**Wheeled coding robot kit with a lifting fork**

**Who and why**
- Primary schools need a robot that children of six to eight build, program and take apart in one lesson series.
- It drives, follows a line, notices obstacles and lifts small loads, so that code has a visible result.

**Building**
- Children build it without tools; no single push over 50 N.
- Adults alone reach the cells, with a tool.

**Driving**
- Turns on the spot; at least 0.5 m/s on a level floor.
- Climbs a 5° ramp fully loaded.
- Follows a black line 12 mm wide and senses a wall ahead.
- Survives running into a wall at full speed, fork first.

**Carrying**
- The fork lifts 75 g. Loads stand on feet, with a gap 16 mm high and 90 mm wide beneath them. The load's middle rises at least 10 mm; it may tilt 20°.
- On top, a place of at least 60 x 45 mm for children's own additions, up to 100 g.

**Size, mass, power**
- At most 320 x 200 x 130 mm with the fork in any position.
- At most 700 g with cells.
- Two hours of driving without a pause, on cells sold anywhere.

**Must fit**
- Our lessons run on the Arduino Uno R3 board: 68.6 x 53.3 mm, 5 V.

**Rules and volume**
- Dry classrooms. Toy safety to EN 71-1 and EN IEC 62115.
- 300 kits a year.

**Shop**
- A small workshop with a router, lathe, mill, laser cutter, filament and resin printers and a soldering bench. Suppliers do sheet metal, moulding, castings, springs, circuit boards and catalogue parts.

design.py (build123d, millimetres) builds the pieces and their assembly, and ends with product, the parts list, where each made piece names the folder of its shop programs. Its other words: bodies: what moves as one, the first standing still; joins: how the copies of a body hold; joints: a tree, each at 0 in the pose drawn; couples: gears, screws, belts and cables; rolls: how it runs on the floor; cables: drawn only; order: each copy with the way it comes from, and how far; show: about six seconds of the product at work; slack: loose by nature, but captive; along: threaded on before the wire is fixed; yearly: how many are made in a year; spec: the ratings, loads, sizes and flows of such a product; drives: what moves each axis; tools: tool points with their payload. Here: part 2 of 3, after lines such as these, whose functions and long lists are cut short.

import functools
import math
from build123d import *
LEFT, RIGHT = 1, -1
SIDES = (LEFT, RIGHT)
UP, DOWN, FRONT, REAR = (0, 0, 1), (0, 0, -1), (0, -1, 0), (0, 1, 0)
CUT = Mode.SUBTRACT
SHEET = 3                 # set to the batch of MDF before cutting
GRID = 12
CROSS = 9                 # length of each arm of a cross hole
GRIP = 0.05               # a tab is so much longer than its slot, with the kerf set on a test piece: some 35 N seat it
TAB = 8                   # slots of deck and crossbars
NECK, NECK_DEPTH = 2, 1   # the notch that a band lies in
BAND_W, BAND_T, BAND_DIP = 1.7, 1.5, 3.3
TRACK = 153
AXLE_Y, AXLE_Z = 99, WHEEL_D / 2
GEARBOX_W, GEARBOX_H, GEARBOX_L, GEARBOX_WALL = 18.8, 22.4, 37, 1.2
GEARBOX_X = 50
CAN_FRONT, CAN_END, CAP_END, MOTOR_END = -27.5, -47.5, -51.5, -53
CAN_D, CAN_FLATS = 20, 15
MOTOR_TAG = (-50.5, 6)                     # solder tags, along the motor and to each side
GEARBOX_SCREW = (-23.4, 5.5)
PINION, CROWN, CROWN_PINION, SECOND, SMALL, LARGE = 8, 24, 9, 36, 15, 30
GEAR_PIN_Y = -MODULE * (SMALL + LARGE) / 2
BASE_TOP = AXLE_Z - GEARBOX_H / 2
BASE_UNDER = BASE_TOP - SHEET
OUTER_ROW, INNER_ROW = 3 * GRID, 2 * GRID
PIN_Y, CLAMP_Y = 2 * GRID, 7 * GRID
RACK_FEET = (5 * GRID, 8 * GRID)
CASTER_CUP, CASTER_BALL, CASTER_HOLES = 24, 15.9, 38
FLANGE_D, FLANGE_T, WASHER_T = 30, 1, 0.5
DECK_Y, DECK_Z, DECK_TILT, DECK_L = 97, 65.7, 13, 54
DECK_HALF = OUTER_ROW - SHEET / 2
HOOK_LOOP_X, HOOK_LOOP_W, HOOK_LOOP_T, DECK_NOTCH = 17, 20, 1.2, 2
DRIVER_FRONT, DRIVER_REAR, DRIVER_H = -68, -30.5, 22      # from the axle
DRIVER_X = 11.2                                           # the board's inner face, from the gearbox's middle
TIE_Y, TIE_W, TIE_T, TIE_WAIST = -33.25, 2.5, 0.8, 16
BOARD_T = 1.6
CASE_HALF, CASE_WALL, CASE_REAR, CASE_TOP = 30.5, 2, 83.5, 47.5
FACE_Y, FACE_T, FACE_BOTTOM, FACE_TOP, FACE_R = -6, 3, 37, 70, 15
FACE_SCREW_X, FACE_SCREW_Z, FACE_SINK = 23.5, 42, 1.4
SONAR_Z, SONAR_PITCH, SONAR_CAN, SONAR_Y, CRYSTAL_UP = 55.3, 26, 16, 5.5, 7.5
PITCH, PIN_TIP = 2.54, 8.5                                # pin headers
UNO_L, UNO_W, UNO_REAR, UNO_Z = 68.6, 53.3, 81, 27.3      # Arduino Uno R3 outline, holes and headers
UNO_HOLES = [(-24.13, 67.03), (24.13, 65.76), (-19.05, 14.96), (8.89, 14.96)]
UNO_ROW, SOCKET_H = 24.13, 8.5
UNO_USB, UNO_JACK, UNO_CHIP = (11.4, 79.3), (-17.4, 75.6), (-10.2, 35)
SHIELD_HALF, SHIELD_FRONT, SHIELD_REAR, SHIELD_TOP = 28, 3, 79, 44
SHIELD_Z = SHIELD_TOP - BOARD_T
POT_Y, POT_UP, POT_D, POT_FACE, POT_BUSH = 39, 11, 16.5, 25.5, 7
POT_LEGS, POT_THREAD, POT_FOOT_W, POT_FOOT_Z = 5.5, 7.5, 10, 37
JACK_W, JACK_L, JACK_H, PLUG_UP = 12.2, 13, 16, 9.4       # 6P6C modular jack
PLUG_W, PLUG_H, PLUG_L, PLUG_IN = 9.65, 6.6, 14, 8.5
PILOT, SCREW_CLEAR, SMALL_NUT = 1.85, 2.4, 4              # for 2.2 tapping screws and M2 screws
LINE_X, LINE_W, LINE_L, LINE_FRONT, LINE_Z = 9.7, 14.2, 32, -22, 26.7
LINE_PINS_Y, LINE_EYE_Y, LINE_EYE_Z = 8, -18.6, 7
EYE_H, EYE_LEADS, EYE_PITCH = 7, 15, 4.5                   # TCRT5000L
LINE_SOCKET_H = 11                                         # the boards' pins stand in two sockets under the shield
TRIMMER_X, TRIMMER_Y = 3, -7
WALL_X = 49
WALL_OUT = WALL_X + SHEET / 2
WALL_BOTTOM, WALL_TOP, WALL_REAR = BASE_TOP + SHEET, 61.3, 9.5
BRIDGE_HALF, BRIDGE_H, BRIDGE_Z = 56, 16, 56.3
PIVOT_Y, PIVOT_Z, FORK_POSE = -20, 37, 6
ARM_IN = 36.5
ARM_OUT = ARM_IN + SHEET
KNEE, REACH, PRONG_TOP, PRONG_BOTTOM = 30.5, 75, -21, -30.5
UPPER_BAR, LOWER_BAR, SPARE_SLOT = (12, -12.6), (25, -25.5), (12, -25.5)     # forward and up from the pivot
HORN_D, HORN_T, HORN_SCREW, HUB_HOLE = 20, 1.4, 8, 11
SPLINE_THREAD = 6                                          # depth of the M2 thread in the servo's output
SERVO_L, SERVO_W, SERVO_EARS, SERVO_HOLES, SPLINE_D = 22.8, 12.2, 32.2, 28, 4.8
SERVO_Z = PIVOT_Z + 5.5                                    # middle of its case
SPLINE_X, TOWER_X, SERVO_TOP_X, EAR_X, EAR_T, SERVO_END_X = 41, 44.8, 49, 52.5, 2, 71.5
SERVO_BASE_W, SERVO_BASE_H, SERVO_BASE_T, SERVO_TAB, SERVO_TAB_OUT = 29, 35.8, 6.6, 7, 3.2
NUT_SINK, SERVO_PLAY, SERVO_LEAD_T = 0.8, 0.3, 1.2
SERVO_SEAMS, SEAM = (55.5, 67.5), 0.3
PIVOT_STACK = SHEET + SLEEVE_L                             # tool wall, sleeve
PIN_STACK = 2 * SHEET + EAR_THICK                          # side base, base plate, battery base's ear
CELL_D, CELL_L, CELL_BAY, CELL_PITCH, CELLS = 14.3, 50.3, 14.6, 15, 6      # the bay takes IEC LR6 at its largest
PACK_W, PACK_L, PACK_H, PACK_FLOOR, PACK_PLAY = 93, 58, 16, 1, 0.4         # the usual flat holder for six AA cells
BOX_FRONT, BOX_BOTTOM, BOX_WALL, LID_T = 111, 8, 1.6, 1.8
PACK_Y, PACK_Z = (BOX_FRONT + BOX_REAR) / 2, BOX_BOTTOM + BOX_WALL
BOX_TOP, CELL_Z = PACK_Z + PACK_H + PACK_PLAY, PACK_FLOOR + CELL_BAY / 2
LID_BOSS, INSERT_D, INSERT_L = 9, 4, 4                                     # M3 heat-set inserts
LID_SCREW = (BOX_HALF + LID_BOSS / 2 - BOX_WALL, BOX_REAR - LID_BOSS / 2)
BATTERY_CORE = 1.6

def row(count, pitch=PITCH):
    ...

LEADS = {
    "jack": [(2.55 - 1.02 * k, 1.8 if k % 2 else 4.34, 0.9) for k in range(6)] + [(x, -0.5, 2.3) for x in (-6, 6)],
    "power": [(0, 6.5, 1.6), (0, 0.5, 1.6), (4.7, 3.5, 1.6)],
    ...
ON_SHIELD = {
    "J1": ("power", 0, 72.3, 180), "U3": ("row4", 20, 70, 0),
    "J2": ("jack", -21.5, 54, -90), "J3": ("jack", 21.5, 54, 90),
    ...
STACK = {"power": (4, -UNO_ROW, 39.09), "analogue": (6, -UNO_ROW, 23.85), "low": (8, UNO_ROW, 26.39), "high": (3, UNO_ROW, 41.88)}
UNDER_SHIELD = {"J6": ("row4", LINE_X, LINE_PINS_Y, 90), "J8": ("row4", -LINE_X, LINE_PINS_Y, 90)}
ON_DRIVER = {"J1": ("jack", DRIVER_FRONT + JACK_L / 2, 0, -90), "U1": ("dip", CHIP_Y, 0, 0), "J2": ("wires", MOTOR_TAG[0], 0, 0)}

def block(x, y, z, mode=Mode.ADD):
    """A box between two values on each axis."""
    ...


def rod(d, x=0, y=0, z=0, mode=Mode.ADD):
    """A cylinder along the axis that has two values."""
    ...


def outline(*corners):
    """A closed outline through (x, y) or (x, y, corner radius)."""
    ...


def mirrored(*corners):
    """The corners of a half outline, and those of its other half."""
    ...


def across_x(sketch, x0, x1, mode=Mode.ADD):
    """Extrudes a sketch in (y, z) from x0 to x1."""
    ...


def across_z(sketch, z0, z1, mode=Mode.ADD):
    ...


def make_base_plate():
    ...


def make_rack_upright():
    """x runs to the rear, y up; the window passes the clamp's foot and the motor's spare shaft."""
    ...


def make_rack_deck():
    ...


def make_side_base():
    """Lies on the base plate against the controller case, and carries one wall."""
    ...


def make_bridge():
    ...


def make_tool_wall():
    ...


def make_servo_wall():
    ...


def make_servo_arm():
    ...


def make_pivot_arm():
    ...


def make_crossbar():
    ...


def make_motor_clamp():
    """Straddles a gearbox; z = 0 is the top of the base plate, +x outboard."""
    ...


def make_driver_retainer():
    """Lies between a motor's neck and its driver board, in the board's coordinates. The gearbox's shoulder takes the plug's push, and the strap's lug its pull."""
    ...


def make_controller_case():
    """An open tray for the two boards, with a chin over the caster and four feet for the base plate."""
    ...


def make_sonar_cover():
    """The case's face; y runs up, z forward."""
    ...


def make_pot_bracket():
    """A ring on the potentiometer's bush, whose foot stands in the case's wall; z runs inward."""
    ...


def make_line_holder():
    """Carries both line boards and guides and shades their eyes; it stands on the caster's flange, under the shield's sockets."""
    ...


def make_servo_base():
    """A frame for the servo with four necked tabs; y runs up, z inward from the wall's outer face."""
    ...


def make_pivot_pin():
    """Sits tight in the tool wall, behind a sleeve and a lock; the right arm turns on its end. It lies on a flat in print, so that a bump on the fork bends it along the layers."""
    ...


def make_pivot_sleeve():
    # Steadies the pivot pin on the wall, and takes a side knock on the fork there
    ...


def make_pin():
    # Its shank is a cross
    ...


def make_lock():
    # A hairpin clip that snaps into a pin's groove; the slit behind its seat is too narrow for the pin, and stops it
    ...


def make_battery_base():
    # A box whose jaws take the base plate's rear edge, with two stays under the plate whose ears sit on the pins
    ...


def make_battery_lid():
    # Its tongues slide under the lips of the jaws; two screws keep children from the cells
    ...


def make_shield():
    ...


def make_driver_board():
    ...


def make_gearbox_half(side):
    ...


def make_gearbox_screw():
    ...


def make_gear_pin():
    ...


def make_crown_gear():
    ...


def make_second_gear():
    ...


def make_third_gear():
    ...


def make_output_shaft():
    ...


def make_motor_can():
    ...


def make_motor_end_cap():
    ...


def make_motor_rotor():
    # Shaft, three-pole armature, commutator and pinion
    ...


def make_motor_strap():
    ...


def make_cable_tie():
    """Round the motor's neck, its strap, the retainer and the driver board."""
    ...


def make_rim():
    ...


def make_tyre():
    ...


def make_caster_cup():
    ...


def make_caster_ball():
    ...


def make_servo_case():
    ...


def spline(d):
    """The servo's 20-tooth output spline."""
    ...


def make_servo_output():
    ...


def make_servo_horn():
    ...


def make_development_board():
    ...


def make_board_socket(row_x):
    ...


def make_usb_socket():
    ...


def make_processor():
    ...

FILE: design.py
def leads(kind, length=BOARD_T + 1.2):
    """A part's leads, down through its board."""
    for x, y, hole in LEADS[kind]:
        rod(hole - 0.1, x, y, (-length, 0.2))


def make_power_jack(with_leads=True):
    """For a 5.5 x 2.1 barrel plug; the mouth looks to -y."""
    with BuildPart() as part:
        block(4.5, (-7.2, -3.7), (0, 11))
        block(4.5, 7.2, (0, 6.5))
        rod(8.4, y=(-7.2, 7.2), z=6.5)
        if with_leads:
            leads("power")
        rod(5.46, y=(-7.2, 2.3), z=6.5, mode=CUT)
    return part.part


def make_power_plug():
    """Angled 5.5 x 2.1 plug, in its jack's coordinates."""
    with BuildPart() as part:
        rod(5.5, y=(-7.2, 2.3), z=6.5)
        rod(8, y=(-15, -7.2), z=6.5)
        rod(6, 0, -11.5, (-8, 6.5))
    return part.part


def make_modular_jack():
    """6P6C jack; the mouth looks to -y and the latch lies toward the board."""
    mouth, low = -JACK_L / 2, PLUG_UP - PLUG_H / 2
    with BuildPart() as part:
        block(JACK_W / 2, JACK_L / 2, (0, JACK_H))
        leads("jack")
        block(PLUG_W / 2 + 0.05, (mouth, mouth + PLUG_IN), (low - 0.05, low + PLUG_H + 0.05), CUT)
        block(1.8, (mouth, mouth + PLUG_IN), (low - 2.2, low), CUT)
        block(1.8, (mouth + 1.2, mouth + PLUG_IN), (low - 2.8, low), CUT)
        block(JACK_W / 2 - 1, (-mouth - 1, -mouth), (JACK_H - 3, JACK_H - 1.2), CUT)  # window and grooves of the contact wires
        for x in row(6, 1.4):
            block((x - 0.25, x + 0.25), (-mouth - 0.5, -mouth), (2, JACK_H - 5), CUT)
    return part.part


def make_modular_plug():
    """6P6C plug, in its jack's coordinates."""
    mouth, low = -JACK_L / 2, PLUG_UP - PLUG_H / 2
    nose = mouth + PLUG_IN
    latch = outline((nose, low), (nose, low - 2.1), (mouth + 3.5, low - 2.1), (mouth + 1.25, low - 2.7), (mouth + 1.25, low - 2.1), (mouth - 4, low - 2.1),
                    (mouth - 4, low - 1.4), (nose - 1, low - 1.4), (nose - 1, low))
    with BuildPart() as part:
        block(PLUG_W / 2, (nose - PLUG_L, nose), (low, low + PLUG_H))
        across_x(latch, -1.6, 1.6)
    return part.part


def make_cable_tag():
    """A coloured sleeve that tells the two motor cables apart."""
    with BuildPart() as part:
        with BuildSketch(Plane.XZ):
            SlotOverall(9, 4.4)
            SlotOverall(7.4, 2.8, mode=CUT)
        extrude(amount=4, both=True)
    return part.part


def make_latching_switch():
    with BuildPart() as part:
        block(4.25, 4.25, (0, 8.5))
        for side in SIDES:  # the base is set back round the cap's two clips
            for s in SIDES:
                block((s * 2.2, s * 4.25), (side * 4, side * 4.25), (0, 4.5), CUT)
                block((s * 1.4, s * 2.2), (side * 4, side * 4.25), (2.5, 4.5), CUT)
            block((side * 4, side * 4.25), 4.25, (0, 4.5), CUT)
        leads("latching")
    return part.part


def make_switch_stem():
    with BuildPart() as part:
        block(2.2, 2, (8.5, 11))
        block(1.5, 1.2, (11, 14))
        block(0.4, 1.2, (13.5, 14), CUT)
        for side in SIDES:  # notches for a cap
            block((side * 1.2, side * 1.5), 1.2, (11.8, 12.8), CUT)
    return part.part


def make_led():
    section = outline((0, 0), (2.9, 0), (2.9, 1), (2.5, 1), (2.5, 8.6, 2.45), (0, 8.6))
    with BuildPart() as part:
        revolve(Plane.XZ * section, Axis.Z)
        leads("led")
    return part.part


def make_potentiometer():
    face = POT_LEGS
    with BuildPart() as part:
        rod(POT_D, (face - 11.5, face), 0, POT_UP)
        fillet(part.edges().sort_by(Axis.X)[0], 1.2)
        rod(POT_D, (face - 5, face - 5 + SEAM), 0, POT_UP, CUT)  # seam between cup and track
        rod(POT_D - 2 * SEAM, (face - 5, face - 5 + SEAM), 0, POT_UP)
        rod(POT_BUSH, (face, face + POT_THREAD), 0, POT_UP)
        block(0.6, 6.5, (0, POT_UP))
        leads("pot")
    return part.part


def make_pot_shaft():
    face = POT_LEGS
    with BuildPart() as part:
        across_x(Pos(0, POT_UP) * spline(6), face + POT_THREAD, face + 20)
        block((face + 14, face + 20), 0.5, (POT_UP - 3, POT_UP + 3), CUT)
    return part.part


def make_pot_nut():
    with BuildPart() as part:
        with BuildSketch():
            RegularPolygon(5, 6, major_radius=False)
            Circle(POT_BUSH / 2, mode=CUT)
        extrude(amount=2)
    return part.part


def make_stacking_header(count):
    """Hangs under the shield, whose underside is z = 0."""
    drop = SHIELD_Z - UNO_Z - BOARD_T - SOCKET_H
    with BuildPart() as part:
        block(PITCH / 2, count * PITCH / 2, (-drop, 0))
        for y in row(count):
            block(0.32, (y - 0.32, y + 0.32), (-drop - 6, BOARD_T + 1))
    return part.part


def make_servo_header():
    with BuildPart() as part:
        block(PITCH / 2, 1.5 * PITCH, (0, 2.5))
        for y in row(3):
            block(0.32, (y - 0.32, y + 0.32), (-BOARD_T - 1.2, PIN_TIP))
    return part.part


def make_step_down_converter():
    """Feeds the development board's 5 V pin; a small board that lies on four pins."""
    with BuildPart() as part:
        block(PITCH / 2, 2 * PITCH, (0, 2.5))
        block((-9, 1.5), 6.4, (2.5, 2.5 + BOARD_T))
        block((-7, -3), 2, (2.5 + BOARD_T, 4.5 + BOARD_T))  # coil
        leads("row4")
    return part.part


def make_lead_plug(count, height):
    """A lead's socket for 0.64 pins on 2.54 pitch."""
    with BuildPart() as part:
        block(PITCH / 2, count * PITCH / 2, (2.5, 2.5 + height))
        for y in row(count):
            block(0.3, (y - 0.3, y + 0.3), (2.5, PIN_TIP), CUT)
            if 2.5 + height > PIN_TIP:
                block(0.8, (y - 0.8, y + 0.8), (PIN_TIP, 2.5 + height), CUT)
    return part.part


def make_line_socket():
    """A raised socket for 0.64 pins on 2.54 pitch; it hangs under the shield, whose underside is z = 0."""
    with BuildPart() as part:
        block(PITCH / 2, 2 * PITCH, (-LINE_SOCKET_H, 0))
        for y in row(4):
            block(0.3, (y - 0.3, y + 0.3), (-LINE_SOCKET_H, 6.5 - LINE_SOCKET_H), CUT)
            rod(0.9, 0, y, (0, BOARD_T + 1))
    return part.part


def make_sonar_board():
    """HC-SR04; y runs to the rear from the board's front face."""
    pins = ON_SHIELD["J5"][2] - SONAR_Y
    with BuildPart() as part:
        block(22.5, (0, BOARD_T), 10)
        for x in row(3, 15):
            block((x - 2, x + 2), (BOARD_T, BOARD_T + 1.6), (-3, 6))
        block(2 * PITCH, (BOARD_T, pins + 0.8), (SHIELD_TOP - SONAR_Z, -7.4))
        for x in row(4):
            rod(0.9, x, pins, (SHIELD_Z - 1.2 - SONAR_Z, -8))
        for x in row(2, 41):
            for z in row(2, 16.5):
                rod(1.8, x, (0, BOARD_T), z, CUT)
    return part.part


def make_sonar_can():
    with BuildPart() as part:
        rod(SONAR_CAN, y=(-12, 0))
        fillet(part.edges().sort_by(Axis.Y)[0], 0.6)
        rod(12.6, y=(-12, -8), mode=CUT)
    return part.part


def make_sonar_mesh():
    section = outline((0, 8), (6.3, 8), (6.3, 10.4), (5.9, 10.4), (5.9, 9), (3.5, 9), (3.5, 10), (0.8, 9.2), (0, 9.6))
    with BuildPart() as part:
        revolve(Rot(0, 0, 180) * section, Axis.Y)
    return part.part


def make_sonar_crystal():
    with BuildPart() as part:
        with BuildSketch(Plane.XZ):
            SlotOverall(10, 3.6)
        extrude(amount=3.5)
    return part.part


def make_line_board():
    with BuildPart() as part:
        block(LINE_W / 2, (LINE_FRONT, LINE_FRONT + LINE_L), (0, BOARD_T))
        block((-5.5, -0.5), (-3, 1), (BOARD_T, BOARD_T + 1.6))  # comparator
        for x in row(6, 2.1):  # resistors and capacitors
            block((x - 0.6, x + 0.6), (-14.5, -12.5), (BOARD_T, BOARD_T + 0.6))
        for x in row(2, 9):  # two lamps, each with its resistor
            for y in (2.6, 4.8):
                block((x - 1, x + 1), (y - 0.6, y + 0.6), (BOARD_T, BOARD_T + 0.7))
        for x in row(2, EYE_PITCH):
            for y in row(2):
                rod(0.7, x, LINE_EYE_Y + y, (0, BOARD_T), CUT)
        block(2 * PITCH, (LINE_PINS_Y - PITCH / 2, LINE_PINS_Y + PITCH / 2), (BOARD_T, BOARD_T + 2.5))
        for x in row(4):
            block((x - 0.32, x + 0.32), (LINE_PINS_Y - 0.32, LINE_PINS_Y + 0.32), (BOARD_T, BOARD_T + PIN_TIP))
    return part.part


def make_line_trimmer():
    with BuildPart() as part:
        block(3.4, 3.4, (0, 4.8))
        rod(3, z=(4.3, 4.8), mode=CUT)
        block(1.2, 0.3, (3.7, 4.8), CUT)
        block(0.3, 1.2, (3.7, 4.8), CUT)
    return part.part


def make_line_eye():
    # The works solder this long-lead TCRT5000L into each line board in place of its cropped sensor, to bring the lenses near the floor
    low = LINE_EYE_Z - LINE_Z
    with BuildPart() as part:
        block(5.1, 2.9, (low + 1.5, low + EYE_H))
        for x in row(2, EYE_PITCH):
            rod(3, x, 0, (low, low + 1.5))
            for y in row(2):
                rod(0.6, x, y, (low + EYE_H, low + EYE_H + EYE_LEADS))
    return part.part


def make_battery_holder():
    # Six AA cells side by side, open upward
    with BuildPart() as part:
        block(PACK_W / 2, PACK_L / 2, (0, PACK_H))
        block(PACK_W / 2 - 1.2, PACK_L / 2 - 1.5, (PACK_FLOOR, PACK_H), CUT)
        block(PACK_W / 2, 10, (0, CELL_Z + 2.8))  # ribs that clip the cells
        for x in row(CELLS, CELL_PITCH):
            rod(CELL_BAY, x, (-11, 11), CELL_Z, CUT)
            for side in SIDES:  # contacts
                rod(5, x, (side * CELL_L / 2, side * (PACK_L / 2 - 1)), CELL_Z)
    return part.part


def make_cell():
    with BuildPart() as part:
        rod(CELL_D, z=(0, CELL_L - 1.2))
        chamfer(part.edges().filter_by(GeomType.CIRCLE), 0.45)
        rod(5.1, z=(CELL_L - 1.2, CELL_L))
    return part.part


# ---------------------------------------------------------------- bought: bands, straps, screws

def band(*loops, thickness=BAND_T):
    """A rubber band as fitted, a third to a half longer than when slack: round one outline, or twisted once between two."""
    outer = [offset(loop, thickness) for loop in loops]
    with BuildPart() as part:
        for loop in outer:
            across_z(loop, 0, BAND_W)
        for loop in loops:
            across_z(loop, 0, BAND_W, CUT)
    return part.part


def make_rack_band(pitch, tab):
    """Round two tabs of that width."""
    half = (pitch + tab + GRIP) / 2 - NECK_DEPTH
    return band(outline(*mirrored((half, SHEET / 2), (half, -SHEET / 2))))


def make_fork_band():
    waist, t = (TAB + GRIP) / 2 - NECK_DEPTH, SHEET / 2
    (u0, v0), (u1, v1) = UPPER_BAR, LOWER_BAR
    upper = outline((u0 - t, v0 + waist), (u0 + t, v0 + waist), (15.3, -19.8), (u0 - t, v0 - waist))
    lower = outline((u1 + waist, v1 + t), (u1 + waist, v1 - t), (u1 - waist, v1 - t), (16.4, -21))
    return band(upper, lower)


def make_servo_band(dip=0):
    """The lower band is pressed down by dip where it passes the servo's gear tower."""
    x, y = GRID + SHEET / 2, (SERVO_TAB + GRIP) / 2 - NECK_DEPTH
    sag = [(GRID - SHEET / 2, y), (2.5, y - dip)] if dip else []
    return band(outline(*mirrored((x, -y), (x, y), *sag)), thickness=1.3)


def make_hook_and_loop_strap():
    half = DECK_L / 2 - DECK_NOTCH
    loop = outline(*mirrored((half, SHEET / 2), (half, -SHEET / 2)))
    outer = offset(loop, HOOK_LOOP_T)
    with BuildPart() as part:
        across_x(outer, -HOOK_LOOP_W / 2, HOOK_LOOP_W / 2)
        across_x(loop, -HOOK_LOOP_W / 2, HOOK_LOOP_W / 2, CUT)
    return part.part


def make_pan_screw(d, length, head, height, point):
    section = outline((0, height), (head / 2, height, height * 0.55), (head / 2, 0), (d / 2, 0), (d / 2, point - length), (max(d / 2 - point, 0.2), -length), (0, -length))
    with BuildPart() as part:
        revolve(Plane.XZ * section, Axis.Z)
        block(head / 4, head / 14, (height / 2, height), CUT)
        block(head / 14, head / 4, (height / 2, height), CUT)
    return part.part


def make_nut(d, flats, height, collar=0):
    with BuildPart() as part:
        with BuildSketch():
            RegularPolygon(flats / 2, 6, major_radius=False)
        extrude(amount=height)
        if collar:  # holds the nylon ring
            rod(flats - 0.5, z=(height, height + collar))
        Hole(d / 2)
    return part.part


def make_washer():
    with BuildPart() as part:
        rod(7, z=(0, WASHER_T))
        Hole(3.2 / 2)
    return part.part


def make_insert():
    with BuildPart() as part:
        rod(INSERT_D, z=(-INSERT_L, 0))
        Hole(3 / 2)
    return part.part


# ---------------------------------------------------------------- places

def frame(origin, x, z):
    return Plane(origin, x, z).location


def upright_at(x):
    """For a sheet drawn in (y, z) whose middle stands at x."""
    return frame((x - SHEET / 2, 0, 0), (0, 1, 0), (1, 0, 0))


def on_shield(ref):
    _, x, y, turn = ON_SHIELD[ref]
    return Pos(x, y, SHIELD_TOP) * Rot(0, 0, turn)


Z_TO_X = Rot(0, 90, 0)
UNIT = {side: Pos(side * GEARBOX_X, AXLE_Y, AXLE_Z) * Rot(0, 90 - 90 * side, 0) for side in SIDES}
WHEEL = {side: UNIT[side] * Pos(TRACK / 2 - GEARBOX_X, 0, 0) * Z_TO_X for side in SIDES}
DRIVER = {side: UNIT[side] * frame((DRIVER_X, 0, 0), (0, 1, 0), (1, 0, 0)) for side in SIDES}
DRIVER_JACK = {side: DRIVER[side] * Pos(ON_DRIVER["J1"][1], 0, 0) * Rot(180, 0, 0) * Rot(0, 0, ON_DRIVER["J1"][3]) for side in SIDES}
PORT = {LEFT: on_shield("J3"), RIGHT: on_shield("J2")}
DECK = Pos(0, DECK_Y, DECK_Z) * Rot(-DECK_TILT, 0, 0)
PIVOT = Pos(0, PIVOT_Y, PIVOT_Z)
FORK = PIVOT * Rot(-FORK_POSE, 0, 0)
SERVO_BASE = frame((WALL_OUT, PIVOT_Y, SERVO_Z), (0, -1, 0), (-1, 0, 0))
SONAR = Pos(0, SONAR_Y, SONAR_Z)
UNO_TOP = UNO_Z + BOARD_T
PIN = {side: Pos(side * OUTER_ROW, PIN_Y, WALL_BOTTOM) * Rot(180, 0, 0) for side in SIDES}
PIVOT_PIN = Pos(-WALL_OUT, PIVOT_Y, PIVOT_Z) * Z_TO_X
PACK = Pos(0, PACK_Y, PACK_Z)
LID_SCREWS = [Pos(side * LID_SCREW[0], LID_SCREW[1], BOX_TOP) for side in SIDES]
TAG_X = 42


def on_fork(x):
    """For a sheet in the arm's coordinates whose left face stands at x."""
    return FORK * frame((x, 0, 0), (0, -1, 0), (-1, 0, 0))


def lock_on(pin, stack):
    return pin * Pos(0, 0, stack)


if __name__ == "__main__":
    upright, side_base, crossbar, clamp, retainer = make_rack_upright(), make_side_base(), make_crossbar(), make_motor_clamp(), make_driver_retainer()
    pin, lock, driver_board, rim, tyre = make_pin(), make_lock(), make_driver_board(), make_rim(), make_tyre()
    inner_half, outer_half, gearbox_screw, gear_pin = make_gearbox_half(-1), make_gearbox_half(1), make_gearbox_screw(), make_gear_pin()
    crown, second, third, shaft = make_crown_gear(), make_second_gear(), make_third_gear(), make_output_shaft()
    can, end_cap, rotor, strap, tie = make_motor_can(), make_motor_end_cap(), make_motor_rotor(), make_motor_strap(), make_cable_tie()
    jack, plug, tag = make_modular_jack(), make_modular_plug(), make_cable_tag()
    switch, stem, led = make_latching_switch(), make_switch_stem(), make_led()
    sonar_can, mesh, line_board, trimmer, eye = make_sonar_can(), make_sonar_mesh(), make_line_board(), make_line_trimmer(), make_line_eye()
    line_socket, cell, insert, fork_band, hook_and_loop = make_line_socket(), make_cell(), make_insert(), make_fork_band(), make_hook_and_loop_strap()
    rack_band, foot_band = make_rack_band(2 * GRID, TAB), make_rack_band(RACK_FEET[1] - RACK_FEET[0], CROSS)
    tapping, large_screw, small_screw = make_pan_screw(2.2, 6.5, 4.2, 1.8, 1.76), make_pan_screw(3, 10, 5.6, 2.4, 0.36), make_pan_screw(2, 6, 4, 1.6, 0.24)
    lock_nut, small_nut, washer = make_nut(3, 5.5, 2.4, 1.6), make_nut(2, SMALL_NUT, 1.6), make_washer()
    latching = ("SW1", "SW2", "SW3", "SW4")
    assembly = Compound(children=[
        Pos(0, 0, BASE_UNDER) * make_base_plate(),  # Base plate-1
        *[upright_at(side * OUTER_ROW) * upright for side in SIDES],  # Rack upright
        DECK * Pos(0, 0, -SHEET / 2) * make_rack_deck(),  # Rack deck-1
        *[DECK * Pos(side * HOOK_LOOP_X, 0, 0) * hook_and_loop for side in SIDES],  # Hook-and-loop strap
        *[DECK * frame((side * (DECK_HALF + SHEET), 0, 0), (0, 1, 0), (side, 0, 0)) * rack_band for side in SIDES],  # Rack band
        *[Pos(side * OUTER_ROW, sum(RACK_FEET) / 2, BASE_UNDER - BAND_W) * Rot(0, 0, 90) * foot_band for side in SIDES],  # Rack foot band
        Pos() * make_caster_cup(),  # Caster cup-1
        Pos(0, 0, CASTER_BALL / 2) * make_caster_ball(),  # Caster ball-1
        *[Pos(side * CASTER_HOLES / 2, 0, BASE_TOP + FLANGE_T) * large_screw for side in SIDES],  # Caster screw
        *[Pos(side * CASTER_HOLES / 2, 0, BASE_UNDER - WASHER_T) * washer for side in SIDES],  # Caster washer
        *[Pos(side * CASTER_HOLES / 2, 0, BASE_UNDER - WASHER_T) * Rot(180, 0, 90) * lock_nut for side in SIDES],  # Caster nut
        *[UNIT[side] * inner_half for side in SIDES],  # Gearbox inner half
        *[UNIT[side] * outer_half for side in SIDES],  # Gearbox outer half
        *[UNIT[side] * Pos(-GEARBOX_W / 2, GEARBOX_SCREW[0], side * GEARBOX_SCREW[1]) * gearbox_screw for side in SIDES],  # Upper gearbox screw
        *[UNIT[side] * Pos(-GEARBOX_W / 2, GEARBOX_SCREW[0], -side * GEARBOX_SCREW[1]) * gearbox_screw for side in SIDES],  # Lower gearbox screw
        *[UNIT[side] * Pos(0, GEAR_PIN_Y, 0) * gear_pin for side in SIDES],  # Gear pin
        *[UNIT[side] * Pos(0, GEAR_PIN_Y, 0) * Z_TO_X * crown for side in SIDES],  # Crown gear
        *[UNIT[side] * Z_TO_X * second for side in SIDES],  # Second gear
        *[UNIT[side] * Pos(0, GEAR_PIN_Y, 0) * Z_TO_X * third for side in SIDES],  # Third gear
        *[UNIT[side] * Z_TO_X * shaft for side in SIDES],  # Output shaft
        *[UNIT[side] * can for side in SIDES],  # Motor can
        *[UNIT[side] * end_cap for side in SIDES],  # Motor end cap
        *[UNIT[side] * rotor for side in SIDES],  # Motor rotor
        *[UNIT[side] * strap for side in SIDES],  # Motor strap
        *[Pos(side * GEARBOX_X, CLAMP_Y, BASE_TOP) * Rot(0, 0, 90 - 90 * side) * clamp for side in SIDES],  # Motor clamp
        *[DRIVER[side] * retainer for side in SIDES],  # Driver retainer
        *[DRIVER[side] * driver_board for side in SIDES],  # Driver board
        *[DRIVER_JACK[side] * jack for side in SIDES],  # Driver jack
        *[UNIT[side] * Pos(0, TIE_Y, 0) * tie for side in SIDES],  # Cable tie
        *[WHEEL[side] * rim for side in SIDES],  # Rim
        *[WHEEL[side] * tyre for side in SIDES],  # Tyre
        Pos() * make_controller_case(),  # Controller case-1
        frame((0, FACE_Y + FACE_T, 0), (1, 0, 0), (0, -1, 0)) * make_sonar_cover(),  # Sonar cover-1
        *[Pos(side * FACE_SCREW_X, FACE_Y + FACE_SINK, FACE_SCREW_Z) * Rot(90, 0, 0) * tapping for side in SIDES],  # Cover screw
        Pos(0, 0, UNO_Z) * make_development_board(),  # Development board-1
        Pos(UNO_ROW, 0, UNO_TOP) * make_board_socket(UNO_ROW),  # Digital socket-1
        Pos(-UNO_ROW, 0, UNO_TOP) * make_board_socket(-UNO_ROW),  # Analogue socket-1
        Pos(*UNO_USB, UNO_TOP) * make_usb_socket(),  # USB socket-1
        Pos(*UNO_JACK, UNO_TOP) * Rot(0, 0, 180) * make_power_jack(False),  # Board jack-1
        Pos(*UNO_CHIP, UNO_TOP) * make_processor(),  # Processor-1
        *[Pos(x, y, UNO_TOP) * tapping for x, y in UNO_HOLES],  # Board screw
        Pos(0, 0, SHIELD_Z) * make_shield(),  # Shield-1
        Pos(*STACK["power"][1:], SHIELD_Z) * make_stacking_header(STACK["power"][0]),  # Power header-1
        Pos(*STACK["analogue"][1:], SHIELD_Z) * make_stacking_header(STACK["analogue"][0]),  # Analogue header-1
        Pos(*STACK["low"][1:], SHIELD_Z) * make_stacking_header(STACK["low"][0]),  # Long digital header-1
        Pos(*STACK["high"][1:], SHIELD_Z) * make_stacking_header(STACK["high"][0]),  # Short digital header-1
        *[PORT[side] * jack for side in SIDES],  # Port jack
        on_shield("J1") * make_power_jack(),  # Power jack-1
        on_shield("J4") * make_servo_header(),  # Servo header-1
        on_shield("U3") * make_step_down_converter(),  # Step-down converter-1
        *[Pos(x, y, SHIELD_Z) * Rot(0, 0, turn) * line_socket for _, x, y, turn in UNDER_SHIELD.values()],  # Line socket
        *[on_shield(ref) * switch for ref in latching],  # Latching switch
        *[on_shield(ref) * stem for ref in latching],  # Switch stem
        on_shield("D1") * led,  # Green LED-1
        on_shield("D2") * led,  # Yellow LED-1
        on_shield("D3") * led,  # White LED-1
        on_shield("RV1") * make_potentiometer(),  # Potentiometer-1
        on_shield("RV1") * make_pot_shaft(),  # Potentiometer shaft-1
        frame((CASE_HALF, POT_Y, SHIELD_TOP + POT_UP), (0, -1, 0), (-1, 0, 0)) * make_pot_bracket(),  # Potentiometer bracket-1
        Pos(CASE_HALF, POT_Y, SHIELD_TOP + POT_UP) * Z_TO_X * make_pot_nut(),  # Potentiometer nut-1
        SONAR * make_sonar_board(),  # Sonar board-1
        *[SONAR * Pos(side * SONAR_PITCH / 2, 0, 0) * sonar_can for side in SIDES],  # Sonar can
        *[SONAR * Pos(side * SONAR_PITCH / 2, 0, 0) * mesh for side in SIDES],  # Sonar transducer
        SONAR * Pos(0, 0, CRYSTAL_UP) * make_sonar_crystal(),  # Sonar crystal-1
        Pos() * make_line_holder(),  # Line sensor holder-1
        *[Pos(side * LINE_X, 0, LINE_Z) * line_board for side in SIDES],  # Line sensor board
        *[Pos(side * LINE_X + TRIMMER_X, TRIMMER_Y, LINE_Z + BOARD_T) * trimmer for side in SIDES],  # Line sensor trimmer
        *[Pos(side * LINE_X, LINE_EYE_Y, LINE_Z) * eye for side in SIDES],  # Line sensor eye
        *[Pos(0, 0, BASE_TOP + (SHEET if side < 0 else 0)) * Rot(0, 90 - 90 * side, 0) * side_base for side in SIDES],  # Side base
        frame((0, WALL_REAR + SHEET, BRIDGE_Z), (1, 0, 0), (0, -1, 0)) * make_bridge(),  # Bridge-1
        upright_at(-WALL_X) * make_tool_wall(),  # Tool wall-1
        upright_at(WALL_X) * make_servo_wall(),  # Servo wall-1
        *[PIN[side] * pin for side in SIDES],  # Pin
        PIVOT_PIN * make_pivot_pin(),  # Pivot pin-1
        PIVOT_PIN * Pos(0, 0, SHEET) * make_pivot_sleeve(),  # Pivot sleeve-1
        *[place * lock for place in (*(lock_on(PIN[side], PIN_STACK) for side in SIDES), lock_on(PIVOT_PIN, PIVOT_STACK))],  # Lock
        SERVO_BASE * make_servo_base(),  # Servo base-1
        PIVOT * make_servo_case(),  # Servo case-1
        FORK * make_servo_output(),  # Servo output-1
        FORK * make_servo_horn(),  # Servo horn-1
        FORK * Pos(ARM_OUT, 0, 0) * Rot(0, -90, 0) * small_screw,  # Horn centre screw-1
        *[Pos(EAR_X, PIVOT_Y, SERVO_Z + s * SERVO_HOLES / 2) * Rot(0, -90, 0) * small_screw for s in SIDES],  # Servo screw
        *[SERVO_BASE * Pos(0, s * SERVO_HOLES / 2, NUT_SINK - SERVO_BASE_T) * Rot(180, 0, 90) * small_nut for s in SIDES],  # Servo nut
        SERVO_BASE * Pos(0, GRID, SHEET) * make_servo_band(),  # Upper servo band-1
        SERVO_BASE * Pos(0, -GRID, SHEET) * make_servo_band(BAND_DIP),  # Lower servo band-1
        on_fork(ARM_OUT) * make_servo_arm(),  # Servo arm-1
        on_fork(-ARM_IN) * make_pivot_arm(),  # Pivot arm-1
        FORK * Pos(0, -UPPER_BAR[0], UPPER_BAR[1]) * Rot(90, 0, 0) * Pos(0, 0, -SHEET / 2) * crossbar,  # Crossbar-1
        FORK * Pos(0, -LOWER_BAR[0], LOWER_BAR[1] - SHEET / 2) * crossbar,  # Crossbar-2
        *[on_fork(x) * fork_band for x in (ARM_OUT + BAND_W, -ARM_OUT)],  # Fork band
        *[FORK * Pos(ARM_IN, 0, s * HORN_SCREW) * Rot(0, -90, 0) * small_screw for s in SIDES],  # Horn screw
        *[FORK * Pos(ARM_OUT + HORN_T, 0, s * HORN_SCREW) * Z_TO_X * Rot(0, 0, 90) * small_nut for s in SIDES],  # Horn nut
        Pos() * make_battery_base(),  # Battery base-1
        PACK * make_battery_holder(),  # Battery holder-1
        *[PACK * Pos(x, 0, CELL_Z) * Rot(90 * (-1) ** k, 0, 0) * Pos(0, 0, -CELL_L / 2) * cell for k, x in enumerate(row(CELLS, CELL_PITCH))],  # Cell
        Pos(0, 0, BOX_TOP) * make_battery_lid(),  # Battery lid-1
        *[place * insert for place in LID_SCREWS],  # Lid insert
        *[place * Pos(0, 0, LID_T) * large_screw for place in LID_SCREWS],  # Lid screw
        on_shield("J1") * make_power_plug(),  # Battery plug-1
        on_shield("J4") * make_lead_plug(3, 14),  # Servo plug-1
        *[place[side] * plug for side in SIDES for place in (DRIVER_JACK, PORT)],  # Modular plug
        PORT[LEFT] * Pos(0, ON_SHIELD["J3"][1] - TAG_X, PLUG_UP) * tag,  # Yellow tag-1
        PORT[RIGHT] * Pos(0, ON_SHIELD["J3"][1] - TAG_X, PLUG_UP) * tag,  # Red tag-1
    ])


# ---------------------------------------------------------------- cables

def lead(finishes, d, spacing, *stations):
    """Strands side by side through stations of (place, heading, across), or with a fourth value where they fan out."""
    def point(k, at, way, across, apart=spacing):
        return ["chassis", [round(v, 2) for v in Vector(at) + Vector(across).normalized() * k * apart], list(way)]
    return [{"d": d, "finish": finish, "through": [point(k, *station) for station in stations]} for finish, k in zip(finishes, row(len(finishes), 1))]


def motor_cable(side, finish, loop):
    """The flat six-core cable from a driver to its port, wired pin to pin, in a loop ahead of the wheel. A reversed cable does no harm."""
    out = PLUG_L - PLUG_IN
    x0, y0 = GEARBOX_X + DRIVER_X - PLUG_UP, AXLE_Y + DRIVER_FRONT - out
    x1, y1, z1 = SHIELD_HALF + out, ON_SHIELD["J3"][2], SHIELD_TOP + PLUG_UP
    stations = [((x0, y0, AXLE_Z), FRONT, UP), *loop, ((TAG_X + 5, y1, z1), (-1, 0, 0), REAR), ((x1, y1, z1), (-1, 0, 0), REAR)]
    return lead([finish] * 3, 2.6, 2.2, *(tuple((side * v[0], v[1], v[2]) for v in station) for station in stations))


RIGHT_LOOP = [
    ((58.5, 13.5, 30.5), (0.85, -0.45, -0.3), (0.45, 0.3, 0.85)), ((69.5, 4, 29), (0.55, -0.8, 0.2), (0.75, 0.6, 0.2)), ((74, -2, 41), (-0.05, 0.2, 1), (0.8, 0.6, -0.05)),
    ((72.5, 5, 54.5), (-0.2, 0.75, 0.6), (1, 0.2, 0.1)), ((69, 18, 60.5), (-0.3, 0.95, 0.2), (0.95, 0.25, 0.2)), ((63.5, 33, 60.5), (-0.3, 0.95, -0.2), (0.85, 0.35, 0.4)),
    ((59, 45.5, 56.5), (-0.4, 0.85, -0.3), (0.75, 0.5, 0.4))]

LEFT_LOOP = [
    ((55, 14.5, 30), (0.6, -0.7, -0.35), (0.55, 0.05, 0.8)), ((66.5, 6.5, 29), (0.9, -0.35, 0.15), (0.4, 0.85, -0.25)), ((75.5, 5.5, 37.5), (0.25, 0.25, 0.95), (0.45, 0.8, -0.3)),
    ((75, 14.5, 47.5), (-0.3, 0.85, 0.4), (0.9, 0.4, -0.2)), ((71, 26.5, 50), (-0.3, 0.95, 0.1), (0.9, 0.2, 0.4)), ((66.5, 39.5, 51.5), (-0.4, 0.9, 0.1), (0.8, 0.3, 0.5)),
    ((59, 50, 53), (-0.8, 0.6, 0.1), (0.6, 0.7, 0.35))]


def motor_wires(side):
    x, y = side * GEARBOX_X, AXLE_Y + MOTOR_TAG[0]
    return lead(["red plastic", "black plastic"], 1, 2 * MOTOR_TAG[1],
                ((x + side * (CAN_FLATS / 2 + 0.5), y, AXLE_Z), (side, 0, 0), (0, 0, side)), ((x + side * DRIVER_X, y, AXLE_Z), (side, 0, 0), (0, 0, side)))


SERVO_LEAD = lead(
    ["#f59a1e plastic", "#e0401c plastic", "#7a3a1c plastic"], 1.2, 1.1,
    ((SERVO_END_X - 3, PIVOT_Y, SERVO_Z - SERVO_L / 2), (0, 0.3, -1), (1, 0, 0)), ((67.5, -12, 27), (-0.1, 1, 0.3), (1, 0, 0)), ((63, 3, 43), (-0.2, 0.6, 0.8), (1, 0.3, 0)),
    ((57, 22, 63), (-0.4, 0.5, 0.7), (0.7, 0.7, 0)), ((49, 31, 71), (-0.7, 0.55, 0.5), (0.5, 0.8, 0)), ((37.8, 38, 76), (-0.85, 0.5, -0.1), (0.4, 0.9, 0.3)),
    ((27.8, 44, 69.5), (-0.9, 0.4, 0), (0.3, 0.9, 0.3)), ((18, 48, 76.6), (-0.7, 0.3, 0.65), (0.3, 0.9, 0)), ((8.3, 52, 83), (-1, 0.25, 0), (0.2, 1, 0)),
    ((-7, 54, 74), (-0.6, 0.1, -0.8), (0, 1, 0)), *(((*ON_SHIELD["J4"][1:3], SHIELD_TOP + z), DOWN, REAR, PITCH) for z in (17, PIN_TIP)))
BATTERY_LEAD = lead(
    ["red plastic", "black plastic"], BATTERY_CORE, BATTERY_CORE,
    *(((0, y, BOX_TOP - BATTERY_CORE / 2 - 0.05), FRONT, (1, 0, 0)) for y in (PACK_Y - PACK_L / 2, BOX_FRONT - 4)),
    ((0, 93, 27), FRONT, (1, 0, 0)), ((0, ON_SHIELD["J1"][2] + 11.5, SHIELD_TOP - 8), UP, (1, 0, 0)))


# ---------------------------------------------------------------- the product

def made(folder, material, finish):
    return {"folder": folder, "material": material, "finish": finish}


def bought(name, finish, material, grams, **more):
    return {"bought": name, "finish": finish, "material": material, "grams": grams, **more}


def copies(name, *numbers):
    return [f"{name}-{n}" for n in numbers]


def put(names, way=None, travel=30, **more):
    return {"put": names if isinstance(names, list) else [names], **({"from": list(way), "travel": travel} if way else {}), **more}


HANDS = ((1, LEFT, "left"), (2, RIGHT, "right"))
GEAR_MOTOR = "TT gear motor 3-6 V 1.2 A, 48:1 gearbox, 0.08 N m"
SERVO = "micro servo MG90 5 V 0.7 A, 0.13 N m, with potentiometer"
WHEEL_65 = "hobby wheel 65 x 26, socket 5.4 with two flats"
CASTER = "steel ball caster CY-15A"
UNO = "Arduino Uno R3 development board 5 V"
HC_SR04 = "ultrasonic sensor HC-SR04 5 V 15 mA"
TCRT = "line sensor module TCRT5000 5 V 20 mA"
LATCHING = "latching push switch 8.5 x 8.5, two poles of 0.1 A"
POT = "potentiometer 16 mm 10k"
MDF, BLUE, LIGHT_BLUE, BLACK, WHITE, YELLOW = "#cc9c52 MDF", "#0b3bd0 plastic", "#1a8fe8 plastic", "black plastic", "white plastic", "#e6cf10 plastic"
GEAR_MOTOR_PARTS = ("Gearbox inner half", "Gearbox outer half", "Upper gearbox screw", "Lower gearbox screw", "Gear pin", "Crown gear", "Second gear", "Third gear",
                    "Output shaft", "Motor can", "Motor end cap", "Motor rotor", "Motor strap")
SHIELD_PARTS = ["Port jack-1", "Port jack-2", "Power jack-1", "Servo header-1", "Step-down converter-1", "Green LED-1", "Yellow LED-1", "White LED-1"]
HEADERS = {"Power header-1": "Analogue socket-1", "Analogue header-1": "Analogue socket-1", "Long digital header-1": "Digital socket-1", "Short digital header-1": "Digital socket-1"}
TOOL_POINT = (FORK * Pos(ARM_IN + SHEET / 2, 5 - REACH, PRONG_TOP)).position


def drive_unit(n, side, hand):
    """The steps that build one drive: gear motor, retainer, driver, tie and clamp."""
    out, inward = (side, 0, 0), (-side, 0, 0)
    return [
        {"group": f"{hand} driver", "steps": [put(f"Driver board-{n}"), put(f"Driver jack-{n}", inward)]},
        {"group": f"{hand} drive", "steps": [
            put([f"{name}-{n}" for name in GEAR_MOTOR_PARTS]),
            put(f"Driver retainer-{n}", out), put(f"@{hand} driver", out), put(f"Cable tie-{n}", in_place="tied"), put(f"Motor clamp-{n}", UP, 35)]},
        put(f"@{hand} drive", path=[[0, 0, 6], [side * 45, 0, 0]]),
        put([f"Rim-{n}", f"Tyre-{n}"], out)]


def gear_joints(side, hand):
    x, pin_y = side * GEARBOX_X, AXLE_Y + GEAR_PIN_Y
    shafts = (("wheel", AXLE_Y), ("third gear", pin_y), ("second gear", AXLE_Y), ("crown gear", pin_y))
    return [*({"name": f"{hand} {name}", "type": "hinge", "on": "chassis", "moves": f"{hand} {name}", "at": [x, y, AXLE_Z], "axis": [1, 0, 0]} for name, y in shafts),
            {"name": f"{hand} rotor", "type": "hinge", "on": "chassis", "moves": f"{hand} rotor", "at": [x, AXLE_Y + CAN_FRONT, AXLE_Z], "axis": [0, side, 0]}]


def gear_couples(n, hand):
    train = (("third gear", "wheel", -LARGE / SMALL, "Third gear", "Output shaft"), ("second gear", "third gear", -LARGE / SMALL, "Second gear", "Third gear"),
             ("crown gear", "second gear", -SECOND / CROWN_PINION, "Crown gear", "Second gear"), ("rotor", "crown gear", -CROWN / PINION, "Motor rotor", "Crown gear"))
    return [{"follows": f"{hand} {a}", "drive": f"{hand} {b}", "ratio": ratio, "between": [f"{p}-{n}", f"{q}-{n}"], "unit": True} for a, b, ratio, p, q in train]


product = {
    "name": "Wheeled coding robot kit with lifting fork",
    "yearly": 300,
    "pieces": {
        "Base plate": made("base_plate", "MDF", MDF),
        "Rack upright": made("rack_upright", "MDF", MDF),
        "Rack deck": made("rack_deck", "MDF", MDF),
        "Side base": made("side_base", "MDF", MDF),
        "Bridge": made("bridge", "MDF", MDF),
        "Tool wall": made("tool_wall", "MDF", MDF),
        "Servo wall": made("servo_wall", "MDF", MDF),
        "Servo arm": made("servo_arm", "MDF", MDF),
        "Pivot arm": made("pivot_arm", "MDF", MDF),
        "Crossbar": made("crossbar", "MDF", MDF),
        "Motor clamp": made("motor_clamp", "PETG", "#5cc612 plastic"),
        "Driver retainer": made("driver_retainer", "PETG", "dark grey plastic"),
        "Controller case": made("controller_case", "PLA", BLUE),
        "Sonar cover": made("sonar_cover", "PLA", BLUE),
        "Potentiometer bracket": made("pot_bracket", "PLA", "#1464e0 plastic"),
        "Line sensor holder": made("line_holder", "PETG", BLACK),
        "Servo base": made("servo_base", "PETG", LIGHT_BLUE),
        "Pin": made("pin", "PETG", "#0f6fe6 plastic"),
        "Pivot pin": made("pivot_pin", "PETG", "#0f6fe6 plastic"),
        "Pivot sleeve": made("pivot_sleeve", "PETG", "#0f6fe6 plastic"),
        "Lock": made("lock", "PETG", "#0f6fe6 plastic"),
        "Battery base": made("battery_base", "PETG", BLACK),
        "Battery lid": made("battery_lid", "PETG", BLACK),
        "Shield": made("shield", "FR4", "#12468f plastic"),
        "Driver board": made("driver_board", "FR4", "#12468f plastic"),
        "Gearbox inner half": bought(GEAR_MOTOR, YELLOW, "ABS", 4),
        "Gearbox outer half": bought(GEAR_MOTOR, YELLOW, "ABS", 4),
        "Upper gearbox screw": bought(GEAR_MOTOR, "zinc steel", "steel", 0.4),
        "Lower gearbox screw": bought(GEAR_MOTOR, "zinc steel", "steel", 0.4),
        "Gear pin": bought(GEAR_MOTOR, "steel", "steel", 0.4),
        "Crown gear": bought(GEAR_MOTOR, WHITE, "acetal (POM)", 0.6),
        "Second gear": bought(GEAR_MOTOR, WHITE, "acetal (POM)", 0.7),
        "Third gear": bought(GEAR_MOTOR, WHITE, "acetal (POM)", 0.7),
        "Output shaft": bought(GEAR_MOTOR, WHITE, "acetal (POM)", 1.5),
        "Motor can": bought(GEAR_MOTOR, "zinc steel", "steel", 9),
        "Motor end cap": bought(GEAR_MOTOR, BLACK, "PA6", 1),
        "Motor rotor": bought(GEAR_MOTOR, "copper", "steel", 6),
        "Motor strap": bought(GEAR_MOTOR, "clear", "PVC", 0.3),
        "Rim": bought(WHEEL_65, YELLOW, "ABS", 12),
        "Tyre": bought(WHEEL_65, "black rubber", "rubber", 17),
        "Caster cup": bought(CASTER, "zinc steel", "steel", 20),
        "Caster ball": bought(CASTER, "chrome", "steel", 16.5),
        "Caster screw": {"bought": "ISO7045 M3x10"},
        "Caster washer": {"bought": "ISO7089 M3"},
        "Caster nut": {"bought": "ISO10511 M3"},
        "Cover screw": {"bought": "TAPPING 2.2x6.5", "finish": "blackened steel"},
        "Board screw": {"bought": "TAPPING 2.2x6.5"},
        "Lid screw": {"bought": "ISO7045 M3x10"},
        "Lid insert": {"bought": "INSERT M3x4"},
        # The four M2 nuts and the horn's centre screw are set at the works with a thread lock that is safe on plastics.
        "Servo screw": {"bought": "ISO7045 M2x6"},
        "Servo nut": {"bought": "ISO4032 M2"},
        "Horn screw": {"bought": "ISO7045 M2x6"},
        "Horn centre screw": {"bought": "ISO7045 M2x6", "finish": "blackened steel"},
        "Horn nut": {"bought": "ISO4032 M2"},
        "Servo case": bought(SERVO, "#1b1a1c plastic", "PA6", 11),
        "Servo output": bought(SERVO, "brass", "brass", 1, threads=[{"male": False, "d": 2, "pitch": 0.4, "from": [SPLINE_X, 0, 0], "to": [SPLINE_X + SPLINE_THREAD, 0, 0]}]),
        "Servo horn": bought("round horn 20 for micro servo", BLACK, "PA6", 0.8),
        "Development board": bought(UNO, "#0f6f8c paint", "FR4", 13),
        "Digital socket": bought(UNO, BLACK, "PBT", 1.5),
        "Analogue socket": bought(UNO, BLACK, "PBT", 1.3),
        "USB socket": bought(UNO, "nickel", "steel", 3.5),
        "Board jack": bought(UNO, BLACK, "PBT", 1.7),
        "Processor": bought(UNO, BLACK, "epoxy", 4),
        "Power header": bought("stacking pin header 1 x 4, 2.54", BLACK, "PBT", 0.4),
        "Analogue header": bought("stacking pin header 1 x 6, 2.54", BLACK, "PBT", 0.6),
        "Long digital header": bought("stacking pin header 1 x 8, 2.54", BLACK, "PBT", 0.8),
        "Short digital header": bought("stacking pin header 1 x 3, 2.54", BLACK, "PBT", 0.3),
        "Port jack": bought("modular jack 6P6C 1.5 A", BLACK, "PBT", 2),
        "Driver jack": bought("modular jack 6P6C 1.5 A, side entry", BLACK, "PBT", 2),
        "Modular plug": bought("modular plug 6P6C 1.5 A", "#3a3a3c plastic", "PC", 1),
        "Power jack": bought("barrel jack 5.5 x 2.1, 5 A", BLACK, "PBT", 1.5),
        "Battery plug": bought("angled barrel plug 5.5 x 2.1", BLACK, "PVC", 3),
        "Servo header": bought("pin header 1 x 3, 2.54", BLACK, "PBT", 0.2),
        "Step-down converter": bought("step-down converter module 5 V 0.5 A, four pins", "#0c1f66 paint", "FR4", 1),  # works down to 5.5 V at its input
        "Servo plug": bought("servo plug, three ways", BLACK, "PBT", 0.5),
        "Line socket": bought("raised pin socket 1 x 4, 2.54, 11 high", BLACK, "PBT", 0.5),
        "Latching switch": bought(LATCHING, "#dcdcd6 plastic", "PA6", 0.7),
        "Switch stem": bought(LATCHING, "#1470e6 plastic", "acetal (POM)", 0.1),
        "Green LED": bought("LED 5 mm green 10 mA", "#1c7d1e plastic", "epoxy", 0.3),
        "Yellow LED": bought("LED 5 mm yellow 10 mA", "#b9b21c plastic", "epoxy", 0.3),
        "White LED": bought("LED 5 mm white 10 mA", WHITE, "epoxy", 0.3),
        "Potentiometer": bought(POT, "#8c8257 paint", "steel", 5, threads=[{"male": True, "d": POT_BUSH, "pitch": 0.75, "from": [POT_LEGS, 0, POT_UP], "to": [POT_LEGS + POT_THREAD, 0, POT_UP]}]),
        "Potentiometer shaft": bought(POT, "blackened steel", "zinc", 1.5),
        "Potentiometer nut": bought("panel nut M7 x 0.75", "blackened steel", "steel", 0.7, threads=[{"male": False, "d": POT_BUSH, "pitch": 0.75, "from": [0, 0, 0], "to": [0, 0, 2]}]),
        "Sonar board": bought(HC_SR04, "#14508c paint", "FR4", 4),
        "Sonar can": bought(HC_SR04, "aluminium", "aluminium", 1.3),
        "Sonar transducer": bought(HC_SR04, "#37332e plastic", "PBT", 0.7),
        "Sonar crystal": bought(HC_SR04, "nickel", "steel", 0.5),
        "Line sensor board": bought(TCRT, "#0c1f66 paint", "FR4", 2),
        "Line sensor trimmer": bought(TCRT, "#0d47c8 plastic", "PBT", 0.5),
        "Line sensor eye": bought("reflective sensor TCRT5000L, 15 mm leads", BLACK, "PC", 0.5),
        "Battery holder": bought("battery holder for six AA cells, 93 x 58 x 16, 7.2 V 2 Ah", BLACK, "PP", 22),
        "Cell": {"bought": "CELL AA", "grams": 27},  # NiMH, 2 Ah
        "Cable tie": bought("cable tie 2.5 x 100", BLACK, "PA6", 0.3, flexible=True),
        "Hook-and-loop strap": bought("hook-and-loop strap 20 wide", "#d8d6d2 fabric", "fabric", 1),
        "Rack band": bought("rubber band 22 x 1.6, yellow", "#c9b80e rubber", "rubber", 0.2),
        "Rack foot band": bought("rubber band 22 x 1.6, yellow", "#c9b80e rubber", "rubber", 0.2),
        "Fork band": bought("rubber band 22 x 1.6, red", "#f0304f rubber", "rubber", 0.2),
        "Upper servo band": bought("rubber band 22 x 1.6, green", "#6da043 rubber", "rubber", 0.2),
        "Lower servo band": bought("rubber band 22 x 1.6, white", "#e9e2c6 rubber", "rubber", 0.2),
        "Red tag": bought("cable marker sleeve, red", "#fa5f4b plastic", "PVC", 0.1),
        "Yellow tag": bought("cable marker sleeve, yellow", YELLOW, "PVC", 0.1),
    },
    "bodies": {
        "chassis": ["Base plate-1"],
        "fork": ["Servo arm-1", "Pivot arm-1", "Servo output-1", "Servo horn-1", "Horn centre screw-1", *(c for name in ("Crossbar", "Fork band", "Horn screw", "Horn nut") for c in copies(name, 1, 2))],
        "caster ball": ["Caster ball-1"],
        **{f"{hand} wheel": [f"Output shaft-{n}", f"Rim-{n}", f"Tyre-{n}"] for n, _, hand in HANDS},
        **{f"{hand} {body}": [f"{name}-{n}"] for n, _, hand in HANDS
           for body, name in (("third gear", "Third gear"), ("second gear", "Second gear"), ("crown gear", "Crown gear"), ("rotor", "Motor rotor"))},
    },
    # The tabs of the two walls hold by their tight fit; all other MDF tabs are banded as well.
    "joins": [
        *(join for n, wall, arm in ((1, "Servo wall-1", "Servo arm-1"), (2, "Tool wall-1", "Pivot arm-1")) for join in (
            [f"Rack upright-{n}", "Base plate-1", "press"], ["Rack deck-1", f"Rack upright-{n}", "press"], [f"Rack band-{n}", "Rack deck-1", "tie"],
            [f"Rack foot band-{n}", f"Rack upright-{n}", "tie"], [f"Hook-and-loop strap-{n}", "Rack deck-1", "tie"], [f"Lid insert-{n}", "Battery base-1", "press"],
            [f"Motor clamp-{n}", "Base plate-1", "snap"], [f"Rim-{n}", f"Output shaft-{n}", "press"],
            [f"Cable tie-{n}", f"Gearbox inner half-{n}", "tie"], [f"Cable tie-{n}", f"Driver board-{n}", "tie"],
            [f"Driver jack-{n}", f"Driver board-{n}", "solder"],
            [f"Modular plug-{2 * n - 1}", f"Driver jack-{n}", "snap"], [f"Modular plug-{2 * n}", f"Port jack-{n}", "snap"],
            [f"Line sensor board-{n}", "Line sensor holder-1", "snap"], [f"Line sensor eye-{n}", f"Line sensor board-{n}", "solder"],
            [f"Line socket-{n}", "Shield-1", "solder"], [f"Line sensor board-{n}", f"Line socket-{n}", "press"],
            [wall, f"Side base-{n}", "press"], [wall, "Bridge-1", "press"], [f"Lock-{n}", f"Pin-{n}", "snap"],
            ["Crossbar-1", arm, "press"], ["Crossbar-2", arm, "press"],
            [f"Fork band-{n}", "Crossbar-1", "tie"], [f"Fork band-{n}", "Crossbar-2", "tie"])),
        ["Controller case-1", "Base plate-1", "press"], ["Pivot pin-1", "Tool wall-1", "press"], ["Lock-3", "Pivot pin-1", "snap"],
        ["Servo base-1", "Servo wall-1", "press"], ["Upper servo band-1", "Servo base-1", "tie"], ["Lower servo band-1", "Servo base-1", "tie"],
        ["Servo horn-1", "Servo output-1", "press"],
        *([part, "Development board-1", "solder"] for part in ("Processor-1", "USB socket-1", "Board jack-1")),
        *([part, "Shield-1", "solder"] for part in (*SHIELD_PARTS, *HEADERS, *copies("Latching switch", 1, 2, 3, 4), "Potentiometer-1", "Sonar board-1")),
        *([header, socket, "press"] for header, socket in HEADERS.items()),
        ["Servo plug-1", "Servo header-1", "press"], ["Battery plug-1", "Power jack-1", "press"],
        *([cell, "Battery holder-1", "snap"] for cell in copies("Cell", *range(1, CELLS + 1))),
    ],
    "joints": [
        *gear_joints(LEFT, "left"), *gear_joints(RIGHT, "right"),
        # The program ends the fork's travel: just above the floor, and with the prongs nearly upright.
        {"name": "fork", "type": "hinge", "on": "chassis", "moves": "fork", "at": [0, PIVOT_Y, PIVOT_Z], "axis": [-1, 0, 0], "range": [-10, 80]},
        {"name": "caster", "type": "ball", "on": "chassis", "moves": "caster ball", "at": [0, 0, CASTER_BALL / 2], "axis": [1, 0, 0], "slack": True},
    ],
    "couples": [couple for n, _, hand in HANDS for couple in gear_couples(n, hand)],
    # Peak is the stall torque at 6 V (wheels) and 4.8 V (fork). The makers give no lasting torque: rated is a half to two thirds of it
    "drives": [
        *({"joint": f"{hand} wheel", "by": [f"Gearbox outer half-{n}", f"Output shaft-{n}"], "rated": 0.04, "peak": 0.08, "speed": 1200} for n, _, hand in HANDS),
        {"joint": "fork", "by": ["Servo case-1", "Servo output-1"], "rated": 0.08, "peak": 0.13, "speed": 500},
    ],
    "tools": [{"on": "Servo arm-1", "at": list(TOOL_POINT), "payload_kg": 0.075}],
    "rolls": {"along": [0, -1, 0], "wheels": [["left wheel", "Tyre-1"], ["right wheel", "Tyre-2"], ["caster.turn", "Caster ball-1"]]},
